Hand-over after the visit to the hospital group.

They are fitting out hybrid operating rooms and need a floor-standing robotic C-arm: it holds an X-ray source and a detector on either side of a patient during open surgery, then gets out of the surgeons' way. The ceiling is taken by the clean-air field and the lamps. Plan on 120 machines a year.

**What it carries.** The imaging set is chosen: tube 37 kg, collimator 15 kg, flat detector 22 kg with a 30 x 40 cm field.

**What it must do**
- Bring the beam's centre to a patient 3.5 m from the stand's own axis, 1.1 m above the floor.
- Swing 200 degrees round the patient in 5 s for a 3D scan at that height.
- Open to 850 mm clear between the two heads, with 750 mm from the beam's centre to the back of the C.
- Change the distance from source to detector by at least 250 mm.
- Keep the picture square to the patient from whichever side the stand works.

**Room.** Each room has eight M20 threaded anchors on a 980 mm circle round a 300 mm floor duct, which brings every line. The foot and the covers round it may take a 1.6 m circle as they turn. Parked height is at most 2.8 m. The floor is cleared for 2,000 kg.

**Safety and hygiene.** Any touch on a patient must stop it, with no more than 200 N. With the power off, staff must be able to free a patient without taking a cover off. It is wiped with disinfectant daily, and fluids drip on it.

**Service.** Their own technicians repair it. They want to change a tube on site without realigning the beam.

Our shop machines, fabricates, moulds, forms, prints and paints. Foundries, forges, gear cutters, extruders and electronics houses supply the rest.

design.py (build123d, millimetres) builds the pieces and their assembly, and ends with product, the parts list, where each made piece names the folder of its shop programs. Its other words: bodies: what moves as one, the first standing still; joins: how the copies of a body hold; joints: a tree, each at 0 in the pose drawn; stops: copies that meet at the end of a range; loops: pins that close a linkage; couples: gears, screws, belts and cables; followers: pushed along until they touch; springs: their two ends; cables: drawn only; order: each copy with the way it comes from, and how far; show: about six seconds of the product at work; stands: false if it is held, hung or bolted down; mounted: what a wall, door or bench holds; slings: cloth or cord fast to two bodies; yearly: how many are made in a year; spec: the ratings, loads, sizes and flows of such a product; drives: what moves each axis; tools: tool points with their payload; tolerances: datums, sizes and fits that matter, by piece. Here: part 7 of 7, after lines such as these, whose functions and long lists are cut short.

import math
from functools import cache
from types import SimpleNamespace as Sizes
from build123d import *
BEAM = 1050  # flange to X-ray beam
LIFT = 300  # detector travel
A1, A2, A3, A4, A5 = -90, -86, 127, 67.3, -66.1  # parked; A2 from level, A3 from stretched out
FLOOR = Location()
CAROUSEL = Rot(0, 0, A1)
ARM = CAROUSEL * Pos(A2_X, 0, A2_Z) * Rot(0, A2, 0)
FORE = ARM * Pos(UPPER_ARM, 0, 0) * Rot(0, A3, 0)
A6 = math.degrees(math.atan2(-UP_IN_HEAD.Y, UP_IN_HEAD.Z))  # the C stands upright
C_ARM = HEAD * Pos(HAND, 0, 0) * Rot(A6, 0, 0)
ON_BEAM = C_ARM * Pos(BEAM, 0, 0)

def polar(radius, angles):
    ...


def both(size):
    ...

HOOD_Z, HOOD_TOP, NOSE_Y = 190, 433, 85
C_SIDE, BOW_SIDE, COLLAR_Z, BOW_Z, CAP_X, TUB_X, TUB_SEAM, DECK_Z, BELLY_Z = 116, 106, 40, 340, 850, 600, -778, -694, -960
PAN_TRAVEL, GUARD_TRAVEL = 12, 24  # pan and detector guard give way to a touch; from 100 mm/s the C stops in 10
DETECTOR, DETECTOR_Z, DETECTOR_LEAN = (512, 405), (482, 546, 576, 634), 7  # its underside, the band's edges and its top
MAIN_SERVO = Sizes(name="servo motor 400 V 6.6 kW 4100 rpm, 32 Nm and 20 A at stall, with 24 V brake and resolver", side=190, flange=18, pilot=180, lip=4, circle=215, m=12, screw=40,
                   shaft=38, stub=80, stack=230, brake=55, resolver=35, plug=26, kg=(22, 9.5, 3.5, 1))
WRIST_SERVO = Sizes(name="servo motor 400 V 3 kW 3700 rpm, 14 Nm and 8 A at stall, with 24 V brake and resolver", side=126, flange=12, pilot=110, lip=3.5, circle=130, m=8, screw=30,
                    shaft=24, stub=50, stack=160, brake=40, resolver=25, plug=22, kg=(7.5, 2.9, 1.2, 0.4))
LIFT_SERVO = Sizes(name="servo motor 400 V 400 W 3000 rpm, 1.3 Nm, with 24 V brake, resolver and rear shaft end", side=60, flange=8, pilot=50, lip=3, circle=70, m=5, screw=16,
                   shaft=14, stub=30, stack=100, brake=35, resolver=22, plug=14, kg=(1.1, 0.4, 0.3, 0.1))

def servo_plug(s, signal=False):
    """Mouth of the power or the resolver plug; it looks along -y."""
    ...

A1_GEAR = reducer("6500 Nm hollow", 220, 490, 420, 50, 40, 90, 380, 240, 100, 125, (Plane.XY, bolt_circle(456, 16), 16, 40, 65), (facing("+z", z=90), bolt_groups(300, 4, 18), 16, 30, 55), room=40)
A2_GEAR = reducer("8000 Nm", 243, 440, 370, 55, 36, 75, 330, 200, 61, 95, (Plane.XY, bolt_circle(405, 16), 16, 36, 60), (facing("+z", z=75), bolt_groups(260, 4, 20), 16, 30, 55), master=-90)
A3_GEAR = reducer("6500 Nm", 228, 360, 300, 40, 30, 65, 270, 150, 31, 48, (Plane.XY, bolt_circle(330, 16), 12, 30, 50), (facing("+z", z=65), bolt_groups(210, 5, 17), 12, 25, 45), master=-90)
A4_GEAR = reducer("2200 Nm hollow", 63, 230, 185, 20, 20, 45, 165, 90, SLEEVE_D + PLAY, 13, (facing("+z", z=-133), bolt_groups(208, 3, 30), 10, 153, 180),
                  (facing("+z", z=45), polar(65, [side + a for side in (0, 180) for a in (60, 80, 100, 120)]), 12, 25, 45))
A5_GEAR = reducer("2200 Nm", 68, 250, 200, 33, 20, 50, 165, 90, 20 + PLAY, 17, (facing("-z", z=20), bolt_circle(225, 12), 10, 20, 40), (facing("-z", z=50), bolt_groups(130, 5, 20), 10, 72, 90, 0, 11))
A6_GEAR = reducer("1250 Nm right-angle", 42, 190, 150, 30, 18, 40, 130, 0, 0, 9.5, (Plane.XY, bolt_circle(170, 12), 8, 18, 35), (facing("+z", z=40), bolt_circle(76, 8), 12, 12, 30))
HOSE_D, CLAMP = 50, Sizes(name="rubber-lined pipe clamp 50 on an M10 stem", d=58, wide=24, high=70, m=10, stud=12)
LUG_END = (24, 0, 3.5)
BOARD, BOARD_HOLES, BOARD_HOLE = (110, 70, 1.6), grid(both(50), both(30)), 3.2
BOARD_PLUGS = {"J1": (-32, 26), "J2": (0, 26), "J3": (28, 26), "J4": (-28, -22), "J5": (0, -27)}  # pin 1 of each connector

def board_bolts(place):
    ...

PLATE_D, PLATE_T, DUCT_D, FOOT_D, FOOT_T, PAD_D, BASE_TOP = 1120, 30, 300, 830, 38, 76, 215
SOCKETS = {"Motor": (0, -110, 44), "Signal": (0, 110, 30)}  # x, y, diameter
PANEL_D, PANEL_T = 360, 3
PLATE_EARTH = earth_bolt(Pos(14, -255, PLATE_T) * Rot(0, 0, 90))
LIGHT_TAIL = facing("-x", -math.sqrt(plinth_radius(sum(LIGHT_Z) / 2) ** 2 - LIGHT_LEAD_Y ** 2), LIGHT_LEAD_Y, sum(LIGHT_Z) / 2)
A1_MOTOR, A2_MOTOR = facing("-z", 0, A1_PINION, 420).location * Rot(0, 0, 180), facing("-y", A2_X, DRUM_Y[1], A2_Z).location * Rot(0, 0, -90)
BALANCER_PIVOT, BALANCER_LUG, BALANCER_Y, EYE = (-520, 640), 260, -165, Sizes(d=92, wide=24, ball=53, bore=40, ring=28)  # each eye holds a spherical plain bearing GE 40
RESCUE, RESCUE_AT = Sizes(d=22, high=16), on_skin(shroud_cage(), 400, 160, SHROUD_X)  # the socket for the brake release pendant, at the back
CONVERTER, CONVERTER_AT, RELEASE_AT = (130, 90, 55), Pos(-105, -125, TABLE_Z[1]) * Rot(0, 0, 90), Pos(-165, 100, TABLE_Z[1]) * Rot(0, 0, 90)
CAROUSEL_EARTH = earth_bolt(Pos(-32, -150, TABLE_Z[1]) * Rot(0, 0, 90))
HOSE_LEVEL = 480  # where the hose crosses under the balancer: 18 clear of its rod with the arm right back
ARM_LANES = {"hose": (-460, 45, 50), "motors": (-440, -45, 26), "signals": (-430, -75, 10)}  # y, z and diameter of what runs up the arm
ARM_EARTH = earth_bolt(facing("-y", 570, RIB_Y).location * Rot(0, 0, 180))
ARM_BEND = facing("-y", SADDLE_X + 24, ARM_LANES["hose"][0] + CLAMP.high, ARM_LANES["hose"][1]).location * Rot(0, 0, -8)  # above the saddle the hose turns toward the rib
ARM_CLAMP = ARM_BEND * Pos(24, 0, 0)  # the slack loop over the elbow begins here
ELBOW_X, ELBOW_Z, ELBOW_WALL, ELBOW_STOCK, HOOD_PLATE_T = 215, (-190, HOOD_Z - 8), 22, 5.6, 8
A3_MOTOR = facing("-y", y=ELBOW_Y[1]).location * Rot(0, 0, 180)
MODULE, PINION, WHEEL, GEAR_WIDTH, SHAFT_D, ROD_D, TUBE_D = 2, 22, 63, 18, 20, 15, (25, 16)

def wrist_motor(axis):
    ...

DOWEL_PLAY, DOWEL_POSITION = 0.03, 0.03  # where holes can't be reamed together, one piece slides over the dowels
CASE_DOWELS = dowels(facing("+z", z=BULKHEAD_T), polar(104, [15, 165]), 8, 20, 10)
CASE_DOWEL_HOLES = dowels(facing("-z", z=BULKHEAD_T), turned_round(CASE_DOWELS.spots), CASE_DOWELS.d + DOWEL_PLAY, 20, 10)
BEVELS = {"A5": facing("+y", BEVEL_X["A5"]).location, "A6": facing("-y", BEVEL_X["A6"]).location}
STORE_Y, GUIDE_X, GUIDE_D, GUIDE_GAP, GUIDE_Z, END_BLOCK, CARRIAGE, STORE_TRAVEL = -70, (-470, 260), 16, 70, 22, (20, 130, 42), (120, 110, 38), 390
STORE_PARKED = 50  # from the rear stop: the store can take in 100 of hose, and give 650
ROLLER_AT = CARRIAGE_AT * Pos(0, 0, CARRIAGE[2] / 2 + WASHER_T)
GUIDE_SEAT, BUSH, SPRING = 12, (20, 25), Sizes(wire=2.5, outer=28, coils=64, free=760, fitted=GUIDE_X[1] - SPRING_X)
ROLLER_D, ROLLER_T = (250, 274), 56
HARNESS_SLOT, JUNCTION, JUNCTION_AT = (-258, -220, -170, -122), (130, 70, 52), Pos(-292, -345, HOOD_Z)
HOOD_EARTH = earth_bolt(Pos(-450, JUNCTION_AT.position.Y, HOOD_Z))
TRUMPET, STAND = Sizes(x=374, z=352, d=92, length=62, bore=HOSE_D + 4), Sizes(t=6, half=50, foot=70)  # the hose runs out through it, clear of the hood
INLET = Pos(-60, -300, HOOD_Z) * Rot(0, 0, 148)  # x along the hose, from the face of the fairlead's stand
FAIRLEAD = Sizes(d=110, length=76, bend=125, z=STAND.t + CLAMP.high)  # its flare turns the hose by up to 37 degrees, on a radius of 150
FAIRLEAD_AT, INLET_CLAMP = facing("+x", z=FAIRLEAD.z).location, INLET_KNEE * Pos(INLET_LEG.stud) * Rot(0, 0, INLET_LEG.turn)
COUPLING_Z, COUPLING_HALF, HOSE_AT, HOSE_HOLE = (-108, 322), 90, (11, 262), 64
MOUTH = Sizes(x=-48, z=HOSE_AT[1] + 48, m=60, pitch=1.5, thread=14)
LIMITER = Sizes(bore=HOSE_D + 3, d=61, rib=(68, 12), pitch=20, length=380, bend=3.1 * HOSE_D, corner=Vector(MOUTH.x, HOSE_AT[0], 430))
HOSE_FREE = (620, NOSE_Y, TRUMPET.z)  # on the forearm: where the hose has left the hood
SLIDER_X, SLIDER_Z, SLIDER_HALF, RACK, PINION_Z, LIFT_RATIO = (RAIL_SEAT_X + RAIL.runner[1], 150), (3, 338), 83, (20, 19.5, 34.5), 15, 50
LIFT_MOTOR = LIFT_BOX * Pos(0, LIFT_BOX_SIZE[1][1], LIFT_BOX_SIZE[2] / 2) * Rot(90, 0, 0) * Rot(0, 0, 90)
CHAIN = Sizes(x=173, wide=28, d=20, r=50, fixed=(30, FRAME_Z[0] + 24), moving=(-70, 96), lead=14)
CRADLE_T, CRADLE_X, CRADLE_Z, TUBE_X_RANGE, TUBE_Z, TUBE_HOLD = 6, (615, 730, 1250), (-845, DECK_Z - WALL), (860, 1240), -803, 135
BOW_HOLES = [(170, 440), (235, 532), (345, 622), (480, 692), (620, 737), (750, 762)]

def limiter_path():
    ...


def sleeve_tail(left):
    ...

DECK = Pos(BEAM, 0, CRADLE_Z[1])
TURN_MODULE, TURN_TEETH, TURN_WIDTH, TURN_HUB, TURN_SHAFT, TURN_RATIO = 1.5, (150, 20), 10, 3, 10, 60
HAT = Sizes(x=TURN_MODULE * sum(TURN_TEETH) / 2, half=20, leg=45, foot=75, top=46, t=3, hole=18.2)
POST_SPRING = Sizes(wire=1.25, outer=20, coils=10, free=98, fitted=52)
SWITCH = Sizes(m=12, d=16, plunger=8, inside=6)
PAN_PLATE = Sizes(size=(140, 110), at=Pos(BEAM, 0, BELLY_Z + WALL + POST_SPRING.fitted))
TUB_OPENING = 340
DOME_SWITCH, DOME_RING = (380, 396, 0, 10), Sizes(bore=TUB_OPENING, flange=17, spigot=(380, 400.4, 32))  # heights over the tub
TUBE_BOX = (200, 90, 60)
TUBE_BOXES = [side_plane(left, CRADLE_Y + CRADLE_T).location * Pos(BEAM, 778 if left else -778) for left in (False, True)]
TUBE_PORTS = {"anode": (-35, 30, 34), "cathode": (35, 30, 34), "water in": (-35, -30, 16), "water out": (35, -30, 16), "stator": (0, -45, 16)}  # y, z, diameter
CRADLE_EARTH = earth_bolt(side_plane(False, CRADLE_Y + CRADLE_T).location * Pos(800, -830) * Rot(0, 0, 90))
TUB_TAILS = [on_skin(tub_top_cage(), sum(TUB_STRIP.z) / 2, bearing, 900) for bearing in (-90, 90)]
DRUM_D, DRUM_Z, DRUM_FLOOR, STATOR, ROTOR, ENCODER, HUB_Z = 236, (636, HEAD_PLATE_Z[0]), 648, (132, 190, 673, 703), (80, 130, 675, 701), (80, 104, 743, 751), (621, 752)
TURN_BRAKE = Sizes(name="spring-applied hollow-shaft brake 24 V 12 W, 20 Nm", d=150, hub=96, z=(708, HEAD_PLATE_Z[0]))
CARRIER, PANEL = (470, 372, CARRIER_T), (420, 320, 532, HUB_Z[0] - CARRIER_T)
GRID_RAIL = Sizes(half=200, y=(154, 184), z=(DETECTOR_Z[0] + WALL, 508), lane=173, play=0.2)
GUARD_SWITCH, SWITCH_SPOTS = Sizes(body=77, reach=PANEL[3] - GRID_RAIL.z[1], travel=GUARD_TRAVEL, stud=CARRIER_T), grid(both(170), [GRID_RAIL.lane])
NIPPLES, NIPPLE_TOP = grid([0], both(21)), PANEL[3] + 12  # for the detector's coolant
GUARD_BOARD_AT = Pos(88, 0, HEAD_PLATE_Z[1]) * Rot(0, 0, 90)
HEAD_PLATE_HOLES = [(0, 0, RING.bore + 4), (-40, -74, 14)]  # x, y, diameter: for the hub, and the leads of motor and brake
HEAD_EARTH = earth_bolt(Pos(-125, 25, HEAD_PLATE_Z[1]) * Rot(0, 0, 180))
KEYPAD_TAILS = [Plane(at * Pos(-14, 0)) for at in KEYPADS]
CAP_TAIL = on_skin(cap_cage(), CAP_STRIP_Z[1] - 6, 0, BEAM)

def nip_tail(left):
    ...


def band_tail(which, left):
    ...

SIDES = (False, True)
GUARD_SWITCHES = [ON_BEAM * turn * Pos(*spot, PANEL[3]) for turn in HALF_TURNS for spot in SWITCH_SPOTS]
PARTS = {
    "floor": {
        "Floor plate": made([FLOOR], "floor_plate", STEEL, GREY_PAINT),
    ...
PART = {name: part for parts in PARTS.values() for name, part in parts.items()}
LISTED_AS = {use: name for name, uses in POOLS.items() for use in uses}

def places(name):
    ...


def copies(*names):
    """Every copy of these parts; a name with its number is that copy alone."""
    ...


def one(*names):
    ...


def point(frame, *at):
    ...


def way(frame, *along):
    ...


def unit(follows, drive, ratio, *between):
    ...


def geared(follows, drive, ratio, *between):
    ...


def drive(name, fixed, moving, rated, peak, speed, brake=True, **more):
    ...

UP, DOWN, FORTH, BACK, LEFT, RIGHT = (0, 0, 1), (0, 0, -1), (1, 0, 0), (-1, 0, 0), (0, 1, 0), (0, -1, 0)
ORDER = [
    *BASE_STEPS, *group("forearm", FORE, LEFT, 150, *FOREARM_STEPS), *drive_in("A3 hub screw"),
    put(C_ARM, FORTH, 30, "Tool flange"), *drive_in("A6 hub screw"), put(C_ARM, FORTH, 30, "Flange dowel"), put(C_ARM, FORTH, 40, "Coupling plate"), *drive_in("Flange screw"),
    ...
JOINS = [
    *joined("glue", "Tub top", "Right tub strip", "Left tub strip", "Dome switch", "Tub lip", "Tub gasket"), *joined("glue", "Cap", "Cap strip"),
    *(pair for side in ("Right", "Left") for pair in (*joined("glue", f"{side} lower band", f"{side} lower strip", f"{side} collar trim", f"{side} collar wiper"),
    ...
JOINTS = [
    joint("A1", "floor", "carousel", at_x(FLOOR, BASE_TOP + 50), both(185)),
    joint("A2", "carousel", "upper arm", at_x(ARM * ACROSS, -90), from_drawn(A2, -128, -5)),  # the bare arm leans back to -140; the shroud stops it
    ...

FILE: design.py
COUPLES = [
    *(unit(f"{axis} rotor", axis, r.ratio, f"{axis} input gear", f"{axis} carrier") for axis, r in (("A1", A1_GEAR), ("A2", A2_GEAR), ("A3", A3_GEAR))),
    unit("A4 input", "A4", A4_GEAR.ratio, "A4 input sleeve", "A4 carrier"), unit("A5 input", "A5", A5_GEAR.ratio, "A5 input shaft", "A5 carrier"),
    unit("A6 input", "A6", A6_GEAR.ratio, "A6 input sleeve", "A6 carrier"),
    *({"follows": f"{axis} bevel", "drive": f"{axis} input", "between": one(f"{axis} driving pulley", f"{axis} driven pulley"), "belt": f"{axis} belt-1"} for axis in BEVELS),
    unit("A5 rod", "A5 bevel", -1, "A5 bevel input", "A5 bevel output"), unit("A6 tube", "A6 bevel", 1, "A6 bevel input", "A6 bevel output"),
    *(geared(f"{axis} shaft", centre_body, -WHEEL / PINION, f"{axis} pinion", f"{axis} wheel") for axis, centre_body in (("A4", "A4 input"), ("A5", "A5 rod"), ("A6", "A6 tube"))),
    geared("lift pinion", "lift", math.degrees(2 / (MODULE * PINION)), "Lift pinion", "Rack"), unit("lift rotor", "lift pinion", LIFT_RATIO, "Lift input gear", "Lift output shaft"),
    geared("collimator pinion", "collimator", TURN_TEETH[0] / TURN_TEETH[1], "Collimator pinion", "Collimator gear"),
]


def cable(d, *runs, finish="black rubber"):
    """A cable through corners, bent over 3.1 diameters or over a corner's fourth number; a run is (body, frame, corner, corner, ...)."""
    corners = [(body, (frame * Pos(*corner[:3])).position, (*corner, 3.1 * d)[3]) for body, frame, *some in runs for corner in some]
    ways = [(b[1] - a[1]).normalized() for a, b in zip(corners, corners[1:])]
    through = [(*corners[0][:2], ways[0])]
    for (body, at, radius), before, after in zip(corners[1:], ways, ways[1:]):
        reach = radius * math.tan(math.radians(before.get_angle(after) / 2))
        through += [(body, at - before * reach, before), (body, at + after * reach, after)][:1 + (reach > 0.01)]
    through.append((*corners[-1][:2], ways[-1]))
    return {"d": d, "finish": finish, "through": [[body, [round(c, 2) for c in at], [round(c, 4) for c in along]] for body, at, along in through]}


PLUG_Z = PLATE_T + PANEL_T + 26  # where the leads leave the angled plugs


def into_motor(body, s, frame, signal, straight):
    x, y, z = servo_plug(s, signal)
    return body, frame, (x, y - straight, z), (x, y, z)


def from_socket(name, aside, lane):
    """From a plug in the base up the bore of A1, at a bearing beside the hose. It lies in a loose spiral of more than a turn, which winds in and out as A1 turns."""
    x, y, d = SOCKETS[name]
    start = math.degrees(math.atan2(y, x)) + 60
    sweep = 400 + (A1 + lane - 75 - start - 400) % 360
    count = round(sweep / 50)
    turns = [(*polar(180 + aside - (40 + aside / 2) * k / count, [start + sweep * k / count])[0], PLUG_Z + 70 * k / count + aside / 2 * (k / count) ** 2) for k in range(count + 1)]
    bore = polar(HOSE_D / 2 + 12.5, [lane])[0]
    return ("floor", FLOOR, (x - math.copysign(d / 2, y), y, PLUG_Z), *turns[:count // 2]), ("carousel", FLOOR, *turns[count // 2:]), on_carousel((*bore, turns[-1][2] + 25))


def bore_top(lane, z):
    return *polar(HOSE_D / 2 + 12.5, [lane])[0], z


def into_board(body, frame, plug):
    x, y = BOARD_PLUGS[plug]
    top = board_bolts(FLOOR).rise + BOARD[2]
    return body, frame, (x, y, top + 34), (x, y, top)


def into_module(body, frame, size, end, straight):
    x = end * (size[0] / 2 + 12)
    return body, frame, (x + end * straight, 0, size[2] / 2), (x, 0, size[2] / 2)


def into_lug(body, frame, earth, straight):
    x, y, z = LUG_END
    return body, frame * earth.plane.location, (x + straight, y, z), LUG_END


def backwards(run):
    return *run[:2], *reversed(run[2:])


def on_carousel(*corners):
    return "carousel", CAROUSEL, *corners


def on_forearm(*corners):
    return "forearm", FORE, *corners


def on_c(*corners):
    return "tube half", C_ARM, *corners


def up_the_arm(lane, end=900):
    y, z, _ = ARM_LANES[lane]
    return "upper arm", ARM, (130, y + 85, z), (480, y, z), (end, y, z)


def over_the_elbow():
    """The slack loop, from clamp to clamp."""
    bend = 5 * HOSE_D
    return (("upper arm", ARM * ARM_CLAMP, (65, 0, CLAMP.high, bend)), ("upper arm", ARM, (980, -470, 108, bend)),
            ("forearm", FORE * INLET * INLET_CLAMP, (-120, 0, CLAMP.high, bend)))


def round_the_roller():
    r, z = (ROLLER_D[0] + HOSE_D) / 2 + 1, ROLLER_T / 2
    return "store carriage", FORE * ROLLER_AT, *((x, y, z, r - 0.5) for x, y in polar(r / math.cos(math.radians(21)), [-123, -165, 153, 111]))


def through_the_inlet():
    """From the clamp over the stand's knee, and round the fairlead's flare."""
    return ("forearm", FORE * INLET * INLET_CLAMP, (84, 0, CLAMP.high)), ("forearm", FORE * INLET, (-70, 0, FAIRLEAD.z), (34, 0, FAIRLEAD.z, FAIRLEAD.bend + HOSE_D / 2))

def motor_leads(axis, s, frame, k, route):
    """Power with brake, and resolver, from the junction box down through the hood plate."""
    y, z, power = HARNESS_SLOT[2] + 13 + 9 * k, HOOD_Z + 15 + 9.5 * k, 14 if s is MAIN_SERVO else 10
    return [cable(d, on_forearm((x, JUNCTION_AT.position.Y + JUNCTION[1] / 2, z), (x, y, z), *route(x, y, -ELBOW_X + servo_plug(s, signal)[2], signal)),
                  into_motor("forearm", s, FORE * frame, signal, {"A3": 62, "A4": 133, "A5": 59, "A6": 36}[axis]), finish=finish)
            for signal, d, x, finish in ((False, power, HARNESS_SLOT[1] - 12, "orange rubber"), (True, 6, HARNESS_SLOT[0] + 10, "green rubber"))]


HOSE = cable(HOSE_D, ("floor", FLOOR, (0, 0, 1)), on_carousel((0, 0, HOSE_LEVEL), (0, -360, HOSE_LEVEL), (345, -360, HOSE_LEVEL)), up_the_arm("hose", ARM_BEND.position.X),
             *over_the_elbow(), *through_the_inlet(), round_the_roller(), on_forearm((130, NOSE_Y, 272), (320, NOSE_Y, TRUMPET.z), HOSE_FREE),
             on_c(tuple(limiter_path() @ 1), tuple(LIMITER.corner), (MOUTH.x, HOSE_AT[0], MOUTH.z)), finish="#b9babd rubber")
HOSE_LANES = {"anode": (-6, 9), "cathode": (-6, -6), "water in": (6, 12), "water out": (6, 3), "stator": (14, 7), "detector": (5, -13),
              "modules": (13, -3), "lift power": (-17, 2), "lift resolver": (-15, 13), "earth": (13, -11), "fibre": (-2, -18), "turn drive": (-14, -11), "head earth": (-9, -17),
              "coolant in": (4, -5), "coolant out": (-1, 19.5)}  # x and y from the hose's middle, where it meets the fitting


KEY_X = 50  # lines to the right side turn off before this, and leave the way free for the lift's key


def in_hose(d, name, x, *runs, finish="black rubber"):
    """A line from the floor duct along its lane in the hose, round the fitting's elbow and out of it at x."""
    (u, v), (y, z) = HOSE_LANES[name], HOSE_AT
    aside, last, through = (C_ARM * Pos(u, v)).position - C_ARM.position, Vector(HOSE["through"][-1][2]), []
    for body, at, along in reversed(HOSE["through"][:-1]):
        middle, last = (last + Vector(along)).normalized(), Vector(along)
        aside -= middle * (2 * aside.dot(middle))  # the lane turns with the hose
        through.insert(0, [body, [round(c, 2) for c in Vector(at) + aside], along])
    line = cable(d, on_c((MOUTH.x + u, y + v, z + 70), (MOUTH.x + u, y + v, z + u), (x, y + v, z + u)), *runs, finish=finish)
    return {**line, "through": through + line["through"]}


def down_the_c(x, lane, port):
    """From the hose fitting past the lift drive and through the hollow bow to a port of the tube."""
    y, z, _ = TUBE_PORTS[port]
    return on_c((x, 35.5, 204), (x, 35.5, -30), (max(x, 62), lane, -200), (84, lane, -300), (160, lane, -450), (290, lane, -590), (445, lane, -692),
                (600, lane, -772), (700, lane, -782), (785, y, TUBE_Z + z), (TUBE_X_RANGE[0] - 30, y, TUBE_Z + z))


def chain_loop(x, layer=0):
    (y0, _), (y1, z1), r = CHAIN.fixed, CHAIN.moving, CHAIN.r + layer
    top = z1 + r + CHAIN.lead
    return "detector half", C_ARM, (x, y0 + layer, top, r - 0.5), (x, y1 - layer, top, r - 0.5)


def up_the_bow(x, lane, aside, layer=0):
    """Down the channel, through the energy chain, up the slider's face and through the hollow bow, to under the cap."""
    (y0, z0), (y1, z1), y = CHAIN.fixed, CHAIN.moving, -39
    entry = [(KEY_X, -34, HOSE_AT[1] - 20), (x, y, HOSE_AT[1] - 70)] if x > KEY_X else [(x, y, HOSE_AT[1] - 50)]
    return (on_c(*entry, (x, y, -40), (max(x, 68), y, -170), (96, aside, -345), (130, y0 + layer, z0 - 54), (CHAIN.x + lane, y0 + layer, z0 - 54)),
            chain_loop(CHAIN.x + lane, layer),
            ("detector half", C_ARM, (CHAIN.x + lane, y1 - layer, z1 - 50 - layer), (SLIDER_X[1] + 4.5, aside - 6, z1 - 50 - layer), (SLIDER_X[1] + 4.5, aside - 6, 290), (166, aside, 380),
             *((u, aside, v) for u, v in BOW_HOLES), (830, aside, 775)))


def on_head(*corners):
    return "detector half", ON_BEAM, *corners


def from_guard_board(plug):
    return backwards(into_board("detector half", ON_BEAM * GUARD_BOARD_AT, plug))


def from_tail(body, plane, straight=12):
    return body, C_ARM * plane.location, (0, 0, 0), (0, 0, -straight)


def beside_the_bow(hand, *start):
    """From a switching strip, between frame and cover, to the guard board."""
    along = [(u, 92 * hand, v) for u, v in ((235, 532), (350, 610), (480, 680), (620, 730), (750, 755), (860, 755))]
    return cable(3, ("detector half", C_ARM, *start, *along), on_head((-130, 90 * hand, 770), (-70, 72 * hand, 786)), backwards(from_guard_board("J4")))


def guard_lead(x, side):
    """Down the hub, where it twists, to a switch of the guard."""
    (u, v), z = (x, side * GRID_RAIL.lane), PANEL[3] - 3
    return cable(4, from_guard_board("J3"), on_head((x / 17, 12 * side, 787)),
                 ("detector", ON_BEAM, (x / 10, 14 * side, 660), (x / 10, 14 * side, z), (0.4 * u, 50 * side, z), (0.85 * u, v, z), (0.85 * u, v, 570), (u - math.copysign(SWITCH.d / 2, u), v, 570)))


def light_lead(hand):
    """From the signal socket under the base and through the plinth's wall to a strip."""
    (_, y, d), (x1, y1, z1), low = SOCKETS["Signal"], LIGHT_TAIL.origin, PLATE_T + 2
    run = [(-110, low + PANEL_T), (-200, low + PANEL_T), (-230, low), (-580, low), (-620, z1), (x1, z1)]
    return cable(3, ("floor", FLOOR, (-hand * d / 2, y, PLUG_Z), (-hand * 50, y, PLUG_Z), *((hand * x, hand * y1, z) for x, z in run)))


# Electrics. Drives, safety controller, generator and cooler stand in cabinets, with the breaker of every rail. Motors and signals have a socket each in the base.
#   The hose has no plug: its high-voltage cables, water lines and all else run unbroken from the cabinets through the floor duct to the C. It lies on the A1 axis and is
#   first clamped on the carousel, so its twist is shared with a free metre in the duct: 125 degrees a metre.
#   400 V three-phase, servo drives: A1, A2, A3 20 A (50 A peak; 1.6 N m an ampere) on 4 x 4 mm2; A4, A5, A6 8 A (20 A peak; 1.75 N m an ampere) on 4 x 1.5 mm2; lift 1.2 A on 4 x 0.5 mm2 in the hose.
#   With the forearm level A3 takes 15 A to hold the C and 19 A to raise it, and A4 6.2 and 7.8 A. In the four-motor cable up the arm, the 4 mm2 cores bear 22 A and the 1.5 mm2 cores 11 A.
#   The rated torques are those for holding and slow moves, and the speeds those of the bare arm; the controller slows the C to 100 mm/s near the patient.
#   24 V 6 A, brakes: two cores in each motor cable, from the drives' two-pole brake outputs. The release board is parted from both poles of each brake and has no supply in use;
#   the lift's brake cores are bridged to it in the cabinet. To free a patient, a pendant with a 24 V battery is plugged into the back of the shroud: two buttons held together open one brake,
#   and the rescuer stands where he sees the C. The pendant has contacts for the brakes of A1 and the lift alone. For the lift the second button sits in a loose grip on a long socket key, on a lead of 6 m:
#   a second person first sets this key on the motor's shaft, through the spine cap, and then winds: 0.4 N m, and 2.8 mm a turn.
#   24 V 2 A, signal socket: resolver converter and light strips, each by its own cores.
#   24 V 6 A, by the hose: control modules, collimator and its gearmotor. 24 V 4 A, by the hose and the energy chain: guard board and detector.
#   48 V 3 A, detector drive, and 24 V for its brake: a screened cable of their own through hose and chain. The read head takes 5 V 150 mA from the guard board, and has a clock and a data pair.
#   Resolvers of A1 to A6 go to the converter, which keeps their turn counts; each axis is mastered at the notches of its reducer. The lift's resolver goes up the hose, and the lift homes
#   on its upper stop. Keypads go to the detector's electronics, and its images down the fibre.
#   125 kV, anode stator and cooling water (3.5 l/min): by the hose to the tube, which has a receptacle for each pole.
#   Detector coolant, water and glycol at 25 C, 0.6 l/min: out and back by hose, chain and hub. The detector's 60 W warm it by 1.6 K.
#   Earth: a core to each motor, and a lead to a screw of its own on floor plate, carousel, upper arm, hood plate, cradle and head plate.
#   Stop circuit: two channels, each with test pulses of its own, run from the safety controller through the stop buttons at table and wall, the guard's four switches and the strips on
#   cap, bow and sleeve (by the guard board), and the pan's switch and the strips on band, tub and dome (by the control modules).
#   An open or a crossed channel brakes the drives, sets the brakes and removes torque.
EARTH = "#9dbb2f rubber"
CABLES = [
    HOSE,
    cable(22, *from_socket("Motor", 0, 0), on_carousel(bore_top(0, 500), (72, -120, 500), (72, -330, 440), (420, -345, 470)), up_the_arm("motors"),
          on_forearm((-50, -370, 10), (-130, -400, HOOD_Z + JUNCTION[2] / 2), (JUNCTION_AT.position.X + JUNCTION[0] / 2 + 12, JUNCTION_AT.position.Y, HOOD_Z + JUNCTION[2] / 2))),
    cable(10, backwards(into_module("carousel", CAROUSEL * CONVERTER_AT, CONVERTER, -1, 70)), on_carousel((100, -290, 425), (430, -315, 478)), up_the_arm("signals"),
          on_forearm((-60, -350, 30), (-125, -400, HOOD_Z + 30), (-180, JUNCTION_AT.position.Y - 24, HOOD_Z + 30), (JUNCTION_AT.position.X + JUNCTION[0] / 2, JUNCTION_AT.position.Y - 24, HOOD_Z + 30))),
    cable(14, *from_socket("Motor", 18, 80), on_carousel(bore_top(80, 440), (-79.5, 20, 560)), into_motor("carousel", MAIN_SERVO, CAROUSEL * A1_MOTOR, False, 104), finish="orange rubber"),
    cable(14, *from_socket("Motor", 31, 115), on_carousel(bore_top(115, 470), (-118, 36, 470), (-118, 275, 470), (120, 292, 470)), into_motor("carousel", MAIN_SERVO, CAROUSEL * A2_MOTOR, False, 70), finish="orange rubber"),
    cable(6, backwards(into_module("carousel", CAROUSEL * CONVERTER_AT, CONVERTER, 1, 30)), on_carousel((-100, -10, 600)), into_motor("carousel", MAIN_SERVO, CAROUSEL * A1_MOTOR, True, 124), finish="green rubber"),
    cable(6, backwards(into_module("carousel", CAROUSEL * CONVERTER_AT, CONVERTER, 1, 30)), on_carousel((-108, 60, 452), (-108, 262, 452), (120, 335, 470)),
          into_motor("carousel", MAIN_SERVO, CAROUSEL * A2_MOTOR, True, 70), finish="green rubber"),
    cable(7, *from_socket("Signal", 49, 180), on_carousel(bore_top(180, 440)), into_module("carousel", CAROUSEL * CONVERTER_AT, CONVERTER, 1, 42), finish="green rubber"),
    cable(7, *from_socket("Motor", 41, 150), on_carousel(bore_top(150, 490), (-130, 60, 485)), into_board("carousel", CAROUSEL * RELEASE_AT, "J1")),
    cable(7, ("carousel", CAROUSEL * RESCUE_AT.location, (0, 0, -18), (0, 0, -90)), on_carousel((-330, 130, 450)), into_board("carousel", CAROUSEL * RELEASE_AT, "J5")),
    *map(light_lead, both(1)),
    *motor_leads("A3", MAIN_SERVO, A3_MOTOR, 3, lambda x, y, _, signal: [(x, y, 126), (x, 158, 126), (-79.5, 158, 88)]),
    *motor_leads("A4", WRIST_SERVO, wrist_motor("A4"), 2, lambda x, y, plug, _: [(x, y - 12, 110), (x, -155, -11)]),
    *motor_leads("A5", WRIST_SERVO, wrist_motor("A5"), 1, lambda x, y, plug, _: [(x, -155, -138)]),
    *motor_leads("A6", WRIST_SERVO, wrist_motor("A6"), 0, lambda x, y, plug, _: [(x, -152, -202), (plug, -130, -202), (plug, 15.6, -202)]),
    *(in_hose(d, port, x, down_the_c(x, lane, port), finish=finish) for d, x, lane, port, finish in (
        (14, 47, -26, "anode", "grey rubber"), (14, 61, 26, "cathode", "grey rubber"), (8, 72, -12, "water in", "blue rubber"), (8, 80, 12, "water out", "red rubber"), (7, 86, 0, "stator", "black rubber"))),
    *(in_hose(5, name, x, on_c(*corners), into_motor("tube half", LIFT_SERVO, C_ARM * LIFT_MOTOR, signal, 18), finish=finish)
      for name, signal, x, finish, *corners in (("lift power", False, 90, "orange rubber", (90, 28.5, HOSE_AT[1] - 45)), ("lift resolver", True, 95, "green rubber"))),
    in_hose(6, "modules", 74, on_c((74, 30, HOSE_AT[1] - 45), (74, 30, -30), (70, 38, -200), (76, 38, -290), (92, 38, -345), (165, 38, -450), (290, 38, -585), (480, 38, -716), (488, 100, -721), (600, 101, -780)),
          into_module("tube half", C_ARM * TUBE_BOXES[1], TUBE_BOX, -1, 60)),
    cable(6, backwards(into_module("tube half", C_ARM * TUBE_BOXES[1], TUBE_BOX, 1, 110)), into_module("tube half", C_ARM * TUBE_BOXES[0], TUBE_BOX, 1, 110)),
    cable(6, backwards(into_module("tube half", C_ARM * TUBE_BOXES[0], TUBE_BOX, -1, 33)), on_c((905, -121, -722), (BEAM - 10, -140, -722), (BEAM - 10, -140, -650)),
          ("collimator", C_ARM * DECK, (-40, -125, 95), (-40, -80, 95))),
    cable(5, on_c((BEAM + 85, -121, -733), (BEAM + 85, -121, -580), (BEAM + HAT.x, -60, -580), (BEAM + HAT.x, -16, -580))),
    cable(CHAIN.d, on_c((CHAIN.x, *CHAIN.fixed)), chain_loop(CHAIN.x), ("detector half", C_ARM, (CHAIN.x, *CHAIN.moving)), finish="black plastic"),
    in_hose(7, "detector", 42, *up_the_bow(42, -8, -12), on_head((-40, -20, 795)), into_board("detector half", ON_BEAM * GUARD_BOARD_AT, "J1")),
    in_hose(3, "fibre", 48, *up_the_bow(48, 10, -5), on_head((-14, -4, 780), (-14, -4, 740)), ("detector", ON_BEAM, (-7, 0, 660), (-7, 0, PANEL[3] + 12)), finish="blue rubber"),
    in_hose(6, "turn drive", KEY_X, *up_the_bow(54, -1, 1), on_head((*HEAD_PLATE_HOLES[1][:2], 780), (*HEAD_PLATE_HOLES[1][:2], STATOR[3])), finish="orange rubber"),
    cable(2.5, on_head((*HEAD_PLATE_HOLES[1][:2], 760), (*HEAD_PLATE_HOLES[1][:2], 718), (*polar(TURN_BRAKE.d / 2, [-118])[0], 718)), finish="orange rubber"),
    *(in_hose(6, name, KEY_X, *up_the_bow(x, lane, aside, 6.5), on_head((-100, y, top), (0, y, top), (0, y, 740)), ("detector", ON_BEAM, (0, y, 660), (0, y, NIPPLE_TOP)), finish=finish)
      for (_, y), (name, x, lane, aside, top, finish) in zip(NIPPLES, (("coolant in", 68, -4, 15, 806, "blue rubber"), ("coolant out", 86, 4, 22, 798, "red rubber")))),
    in_hose(5, "head earth", KEY_X, *up_the_bow(61, 5.5, 8), into_lug("detector half", ON_BEAM, HEAD_EARTH, 30), finish=EARTH),
    cable(4, from_guard_board("J2"), on_head((20, 45, 787), (-66, 45, 775), (-66, 40, 747), (-66, 18, 747)), finish="green rubber"),
    cable(6, from_guard_board("J3"), on_head((0, 0, 787), (0, 0, 740)), ("detector", ON_BEAM, (1, 0, 660), (1, 0, PANEL[3] + 12))),
    *(cable(3, from_tail("detector half", band_tail("upper", left)), on_head((-130, 94 if left else -94, 775), (-70, 75 if left else -75, 790)), backwards(from_guard_board("J4"))) for left in SIDES),
    *(beside_the_bow(hand, *start) for left, hand in zip(SIDES, both(1))
      for start in ((tuple(nip_tail(left).origin), (160, 88 * hand, 440)), (tuple(sleeve_tail(left).origin), (160, 92 * hand, 293), (180, 92 * hand, 380), (180, 92 * hand, 440)))),
    cable(3, from_tail("detector half", CAP_TAIL, 16), on_head((134, 0, 787)), backwards(from_guard_board("J4"))),
    *(cable(3, from_tail("tube half", tail), on_c(*corners), into_module("tube half", C_ARM * TUBE_BOXES[left], TUBE_BOX, -1, 20))
      for left, hand in zip(SIDES, both(1)) for tail, *corners in ((band_tail("lower", left), (700, 103 * hand, -785)), (TUB_TAILS[left], (890, 170 * hand, -765)))),
    cable(3, ("tube half", C_ARM * PAN_PLATE.at, (0, -SWITCH.d / 2, -10), (0, -100, -10), (-145, -121, 45)), into_module("tube half", C_ARM * TUBE_BOXES[0], TUBE_BOX, -1, 33)),
    cable(3, on_c((BEAM, DOME_SWITCH[0] / 2, DECK_Z + 5), (BEAM, TUB_OPENING / 2 - 10, DECK_Z + 5), (BEAM, TUB_OPENING / 2 - 10, -722), (905, 130, -722)), into_module("tube half", C_ARM * TUBE_BOXES[1], TUBE_BOX, -1, 33)),
    *(cable(5, *runs, finish=EARTH) for runs in (
        (("floor", FLOOR, (0, SOCKETS["Motor"][1] - SOCKETS["Motor"][2] / 2, PLUG_Z - 14), (8, -180, PLUG_Z - 14)), into_lug("floor", FLOOR, PLATE_EARTH, 22)),
        (*from_socket("Motor", 56, 205), on_carousel(bore_top(205, 425)), into_lug("carousel", CAROUSEL, CAROUSEL_EARTH, 35)),
        (backwards(into_lug("carousel", CAROUSEL, CAROUSEL_EARTH, 25)), on_carousel((40, -110, 420), (45, -270, 400), (425, -300, 462)), ("upper arm", ARM, (130, -350, -10), (440, -440, -18), (490, -440, -18)),
         into_lug("upper arm", ARM, ARM_EARTH, 12)),
        (on_forearm((JUNCTION_AT.position.X - JUNCTION[0] / 2 - 12, JUNCTION_AT.position.Y, HOOD_Z + JUNCTION[2] / 2), (-388, JUNCTION_AT.position.Y, HOOD_Z + JUNCTION[2] / 2)),
         into_lug("forearm", FORE, HOOD_EARTH, 18)))),
    in_hose(5, "earth", KEY_X, on_c((KEY_X, -30, HOSE_AT[1] - 40), (77, -38, HOSE_AT[1] - 75), (77, -38, -30), (70, -38, -200), (76, -38, -290), (92, -38, -345), (165, -38, -450), (290, -38, -585), (480, -38, -716), (488, -100, -721),
                                 (700, -104, -760)), into_lug("tube half", C_ARM, CRADLE_EARTH, 35), finish=EARTH),
    *(guard_lead(x, side) for x, _ in SWITCH_SPOTS for side in both(1)),
    *(cable(3, ("detector", ON_BEAM * tail.location, (0, 0, 0), (0, 0, (PANEL[k % 2] - DETECTOR[k % 2]) / 2 + 3))) for k, tail in enumerate(KEYPAD_TAILS)),
]

product = {
    "name": "Robotic C-arm stand",
    "yearly": 120,
    "pieces": {LISTED_AS.get(name, name): part.piece for name, part in PART.items()},
    "bodies": {name: copies(*parts) for name, parts in PARTS.items()},
    "joins": JOINS,
    "joints": JOINTS,
    "couples": COUPLES,
    "loops": [{"between": ["balancer rod", "upper arm"], "at": point(ARM, 0, BALANCER_Y, BALANCER_LUG), "axis": way(ARM, *LEFT)}],
    "stops": [{"joint": "lift", "at": 0, "between": ["Runner-2", "Lift stop-2"]}, {"joint": "lift", "at": -LIFT, "between": ["Runner-1", "Lift stop-1"]},
              {"joint": "cable store", "at": -STORE_PARKED, "between": ["Carriage-1", "End block-1"]}, {"joint": "cable store", "at": STORE_TRAVEL - STORE_PARKED, "between": ["Carriage-1", "Store buffer-1"]},
              {"joint": "guard", "at": 0, "between": one("Guard post", "Guard bar")}, {"joint": "guard", "at": GUARD_TRAVEL, "between": ["Grid rail-1", "Flat detector-1"]},
              {"joint": "pan", "at": 0, "between": one("Pan post", "Pan plate")}, {"joint": "pan", "at": PAN_TRAVEL, "between": ["Tub pan-1", "Tub top-1"]}],
    "followers": [*({"joint": f"guard plunger {k + 1}", "between": [f"Guard plunger-{k + 1}", f"Grid rail-{k // 2 + 1}"], "toward": -1} for k in range(len(GUARD_SWITCHES))),
                  {"joint": "pan plunger", "between": one("Pan plunger", "Tub pan"), "toward": -1}],
    "slings": [["Cover band-1", "tube half", "detector half"]],
    "springs": [{"copy": copy, "from": [moving, point(at)], "to": [fixed, point(at, 0, 0, s.fitted)]}
                for name, s, moving, fixed in (("Store spring", SPRING, "store carriage", "forearm"), ("Guard spring", POST_SPRING, "guard", "detector"), ("Pan spring", POST_SPRING, "pan", "tube half"))
                for copy, at in zip(copies(name), places(name))],
    # A2 is rated without its balancer, which gives up to 6,600 N m more
    "drives": [
        drive("A1", "A1 motor", "A1 rotor", 6100, 14000, 105), drive("A2", "A2 motor", "A2 rotor", 6800, 17000, 101), drive("A3", "A3 motor", "A3 rotor", 6400, 14000, 107),
        drive("A4", "A4 motor", "A4 rotor", 2100, 4800, 122), drive("A5", "A5 motor", "A5 rotor", 2200, 4800, 113, **{"with": "A4"}), drive("A6", "A6 motor", "A6 rotor", 1200, 2500, 175, **{"with": "A5"}),
        drive("lift", "Lift motor", "Lift rotor", 1800, 2700, 80), drive("detector", "Detector stator", "Detector rotor", 20, 45, 25),
        drive("collimator", "Collimator motor", "Collimator motor shaft", 8, 15, 25, False)],
    # The C is the arm's whole load and is drawn; nothing more hangs at the centre of the beam.
    "tools": [{"on": "Dome-1", "at": point(ON_BEAM), "payload_kg": 0}],
    "cables": CABLES,
    # Frame, head plate and drum are a matched set: they are screwed together, and the dowel holes reamed through both pieces, before the head is built up. So are lower frame, coupling plate and cradle.
    "tolerances": {"together": [["Upper frame", "Head plate"], ["Head plate", "Drum"], ["Lower frame", "Coupling plate"], ["Lower frame", "Cradle"]],
                   **{piece: {"features": [{"at": point(holes.plane.location * Pos(*spot, -holes.depth / 2)), "size": "H7", "position": DOWEL_POSITION} for spot in holes.spots]}
                      for piece, holes in (("Bearing plate", CASE_DOWELS), ("Gear case", CASE_DOWEL_HOLES))}},
    "order": ORDER,
    "show": [
        {"move": {"A2": 4, "A3": -22, "A1": 12}, "seconds": 1},
        {"move": {"A1": 55, "A2": 16, "A3": -30, "A4": -A4, "A5": -27 - A5, "A6": -A6, "cable store": 65}, "seconds": 2},
        {"move": {"lift": -160, "detector": 90, "collimator": 90, "cable store": 260, "A6": -A6 - 100}, "seconds": 1.5},
        {"move": {"A6": -A6, "cable store": 65}, "seconds": 1.25, "steady": True},
        {"move": {"A6": -A6 + 100, "cable store": 300}, "seconds": 1.25, "steady": True},
        {"move": {"A6": -A6, "cable store": 65, "lift": 0, "detector": 0, "collimator": 0}, "seconds": 1.5}],
    "stands": False,
    "mounted": ["Floor plate-1"],
    "spec": {"grams": 1750000},
}
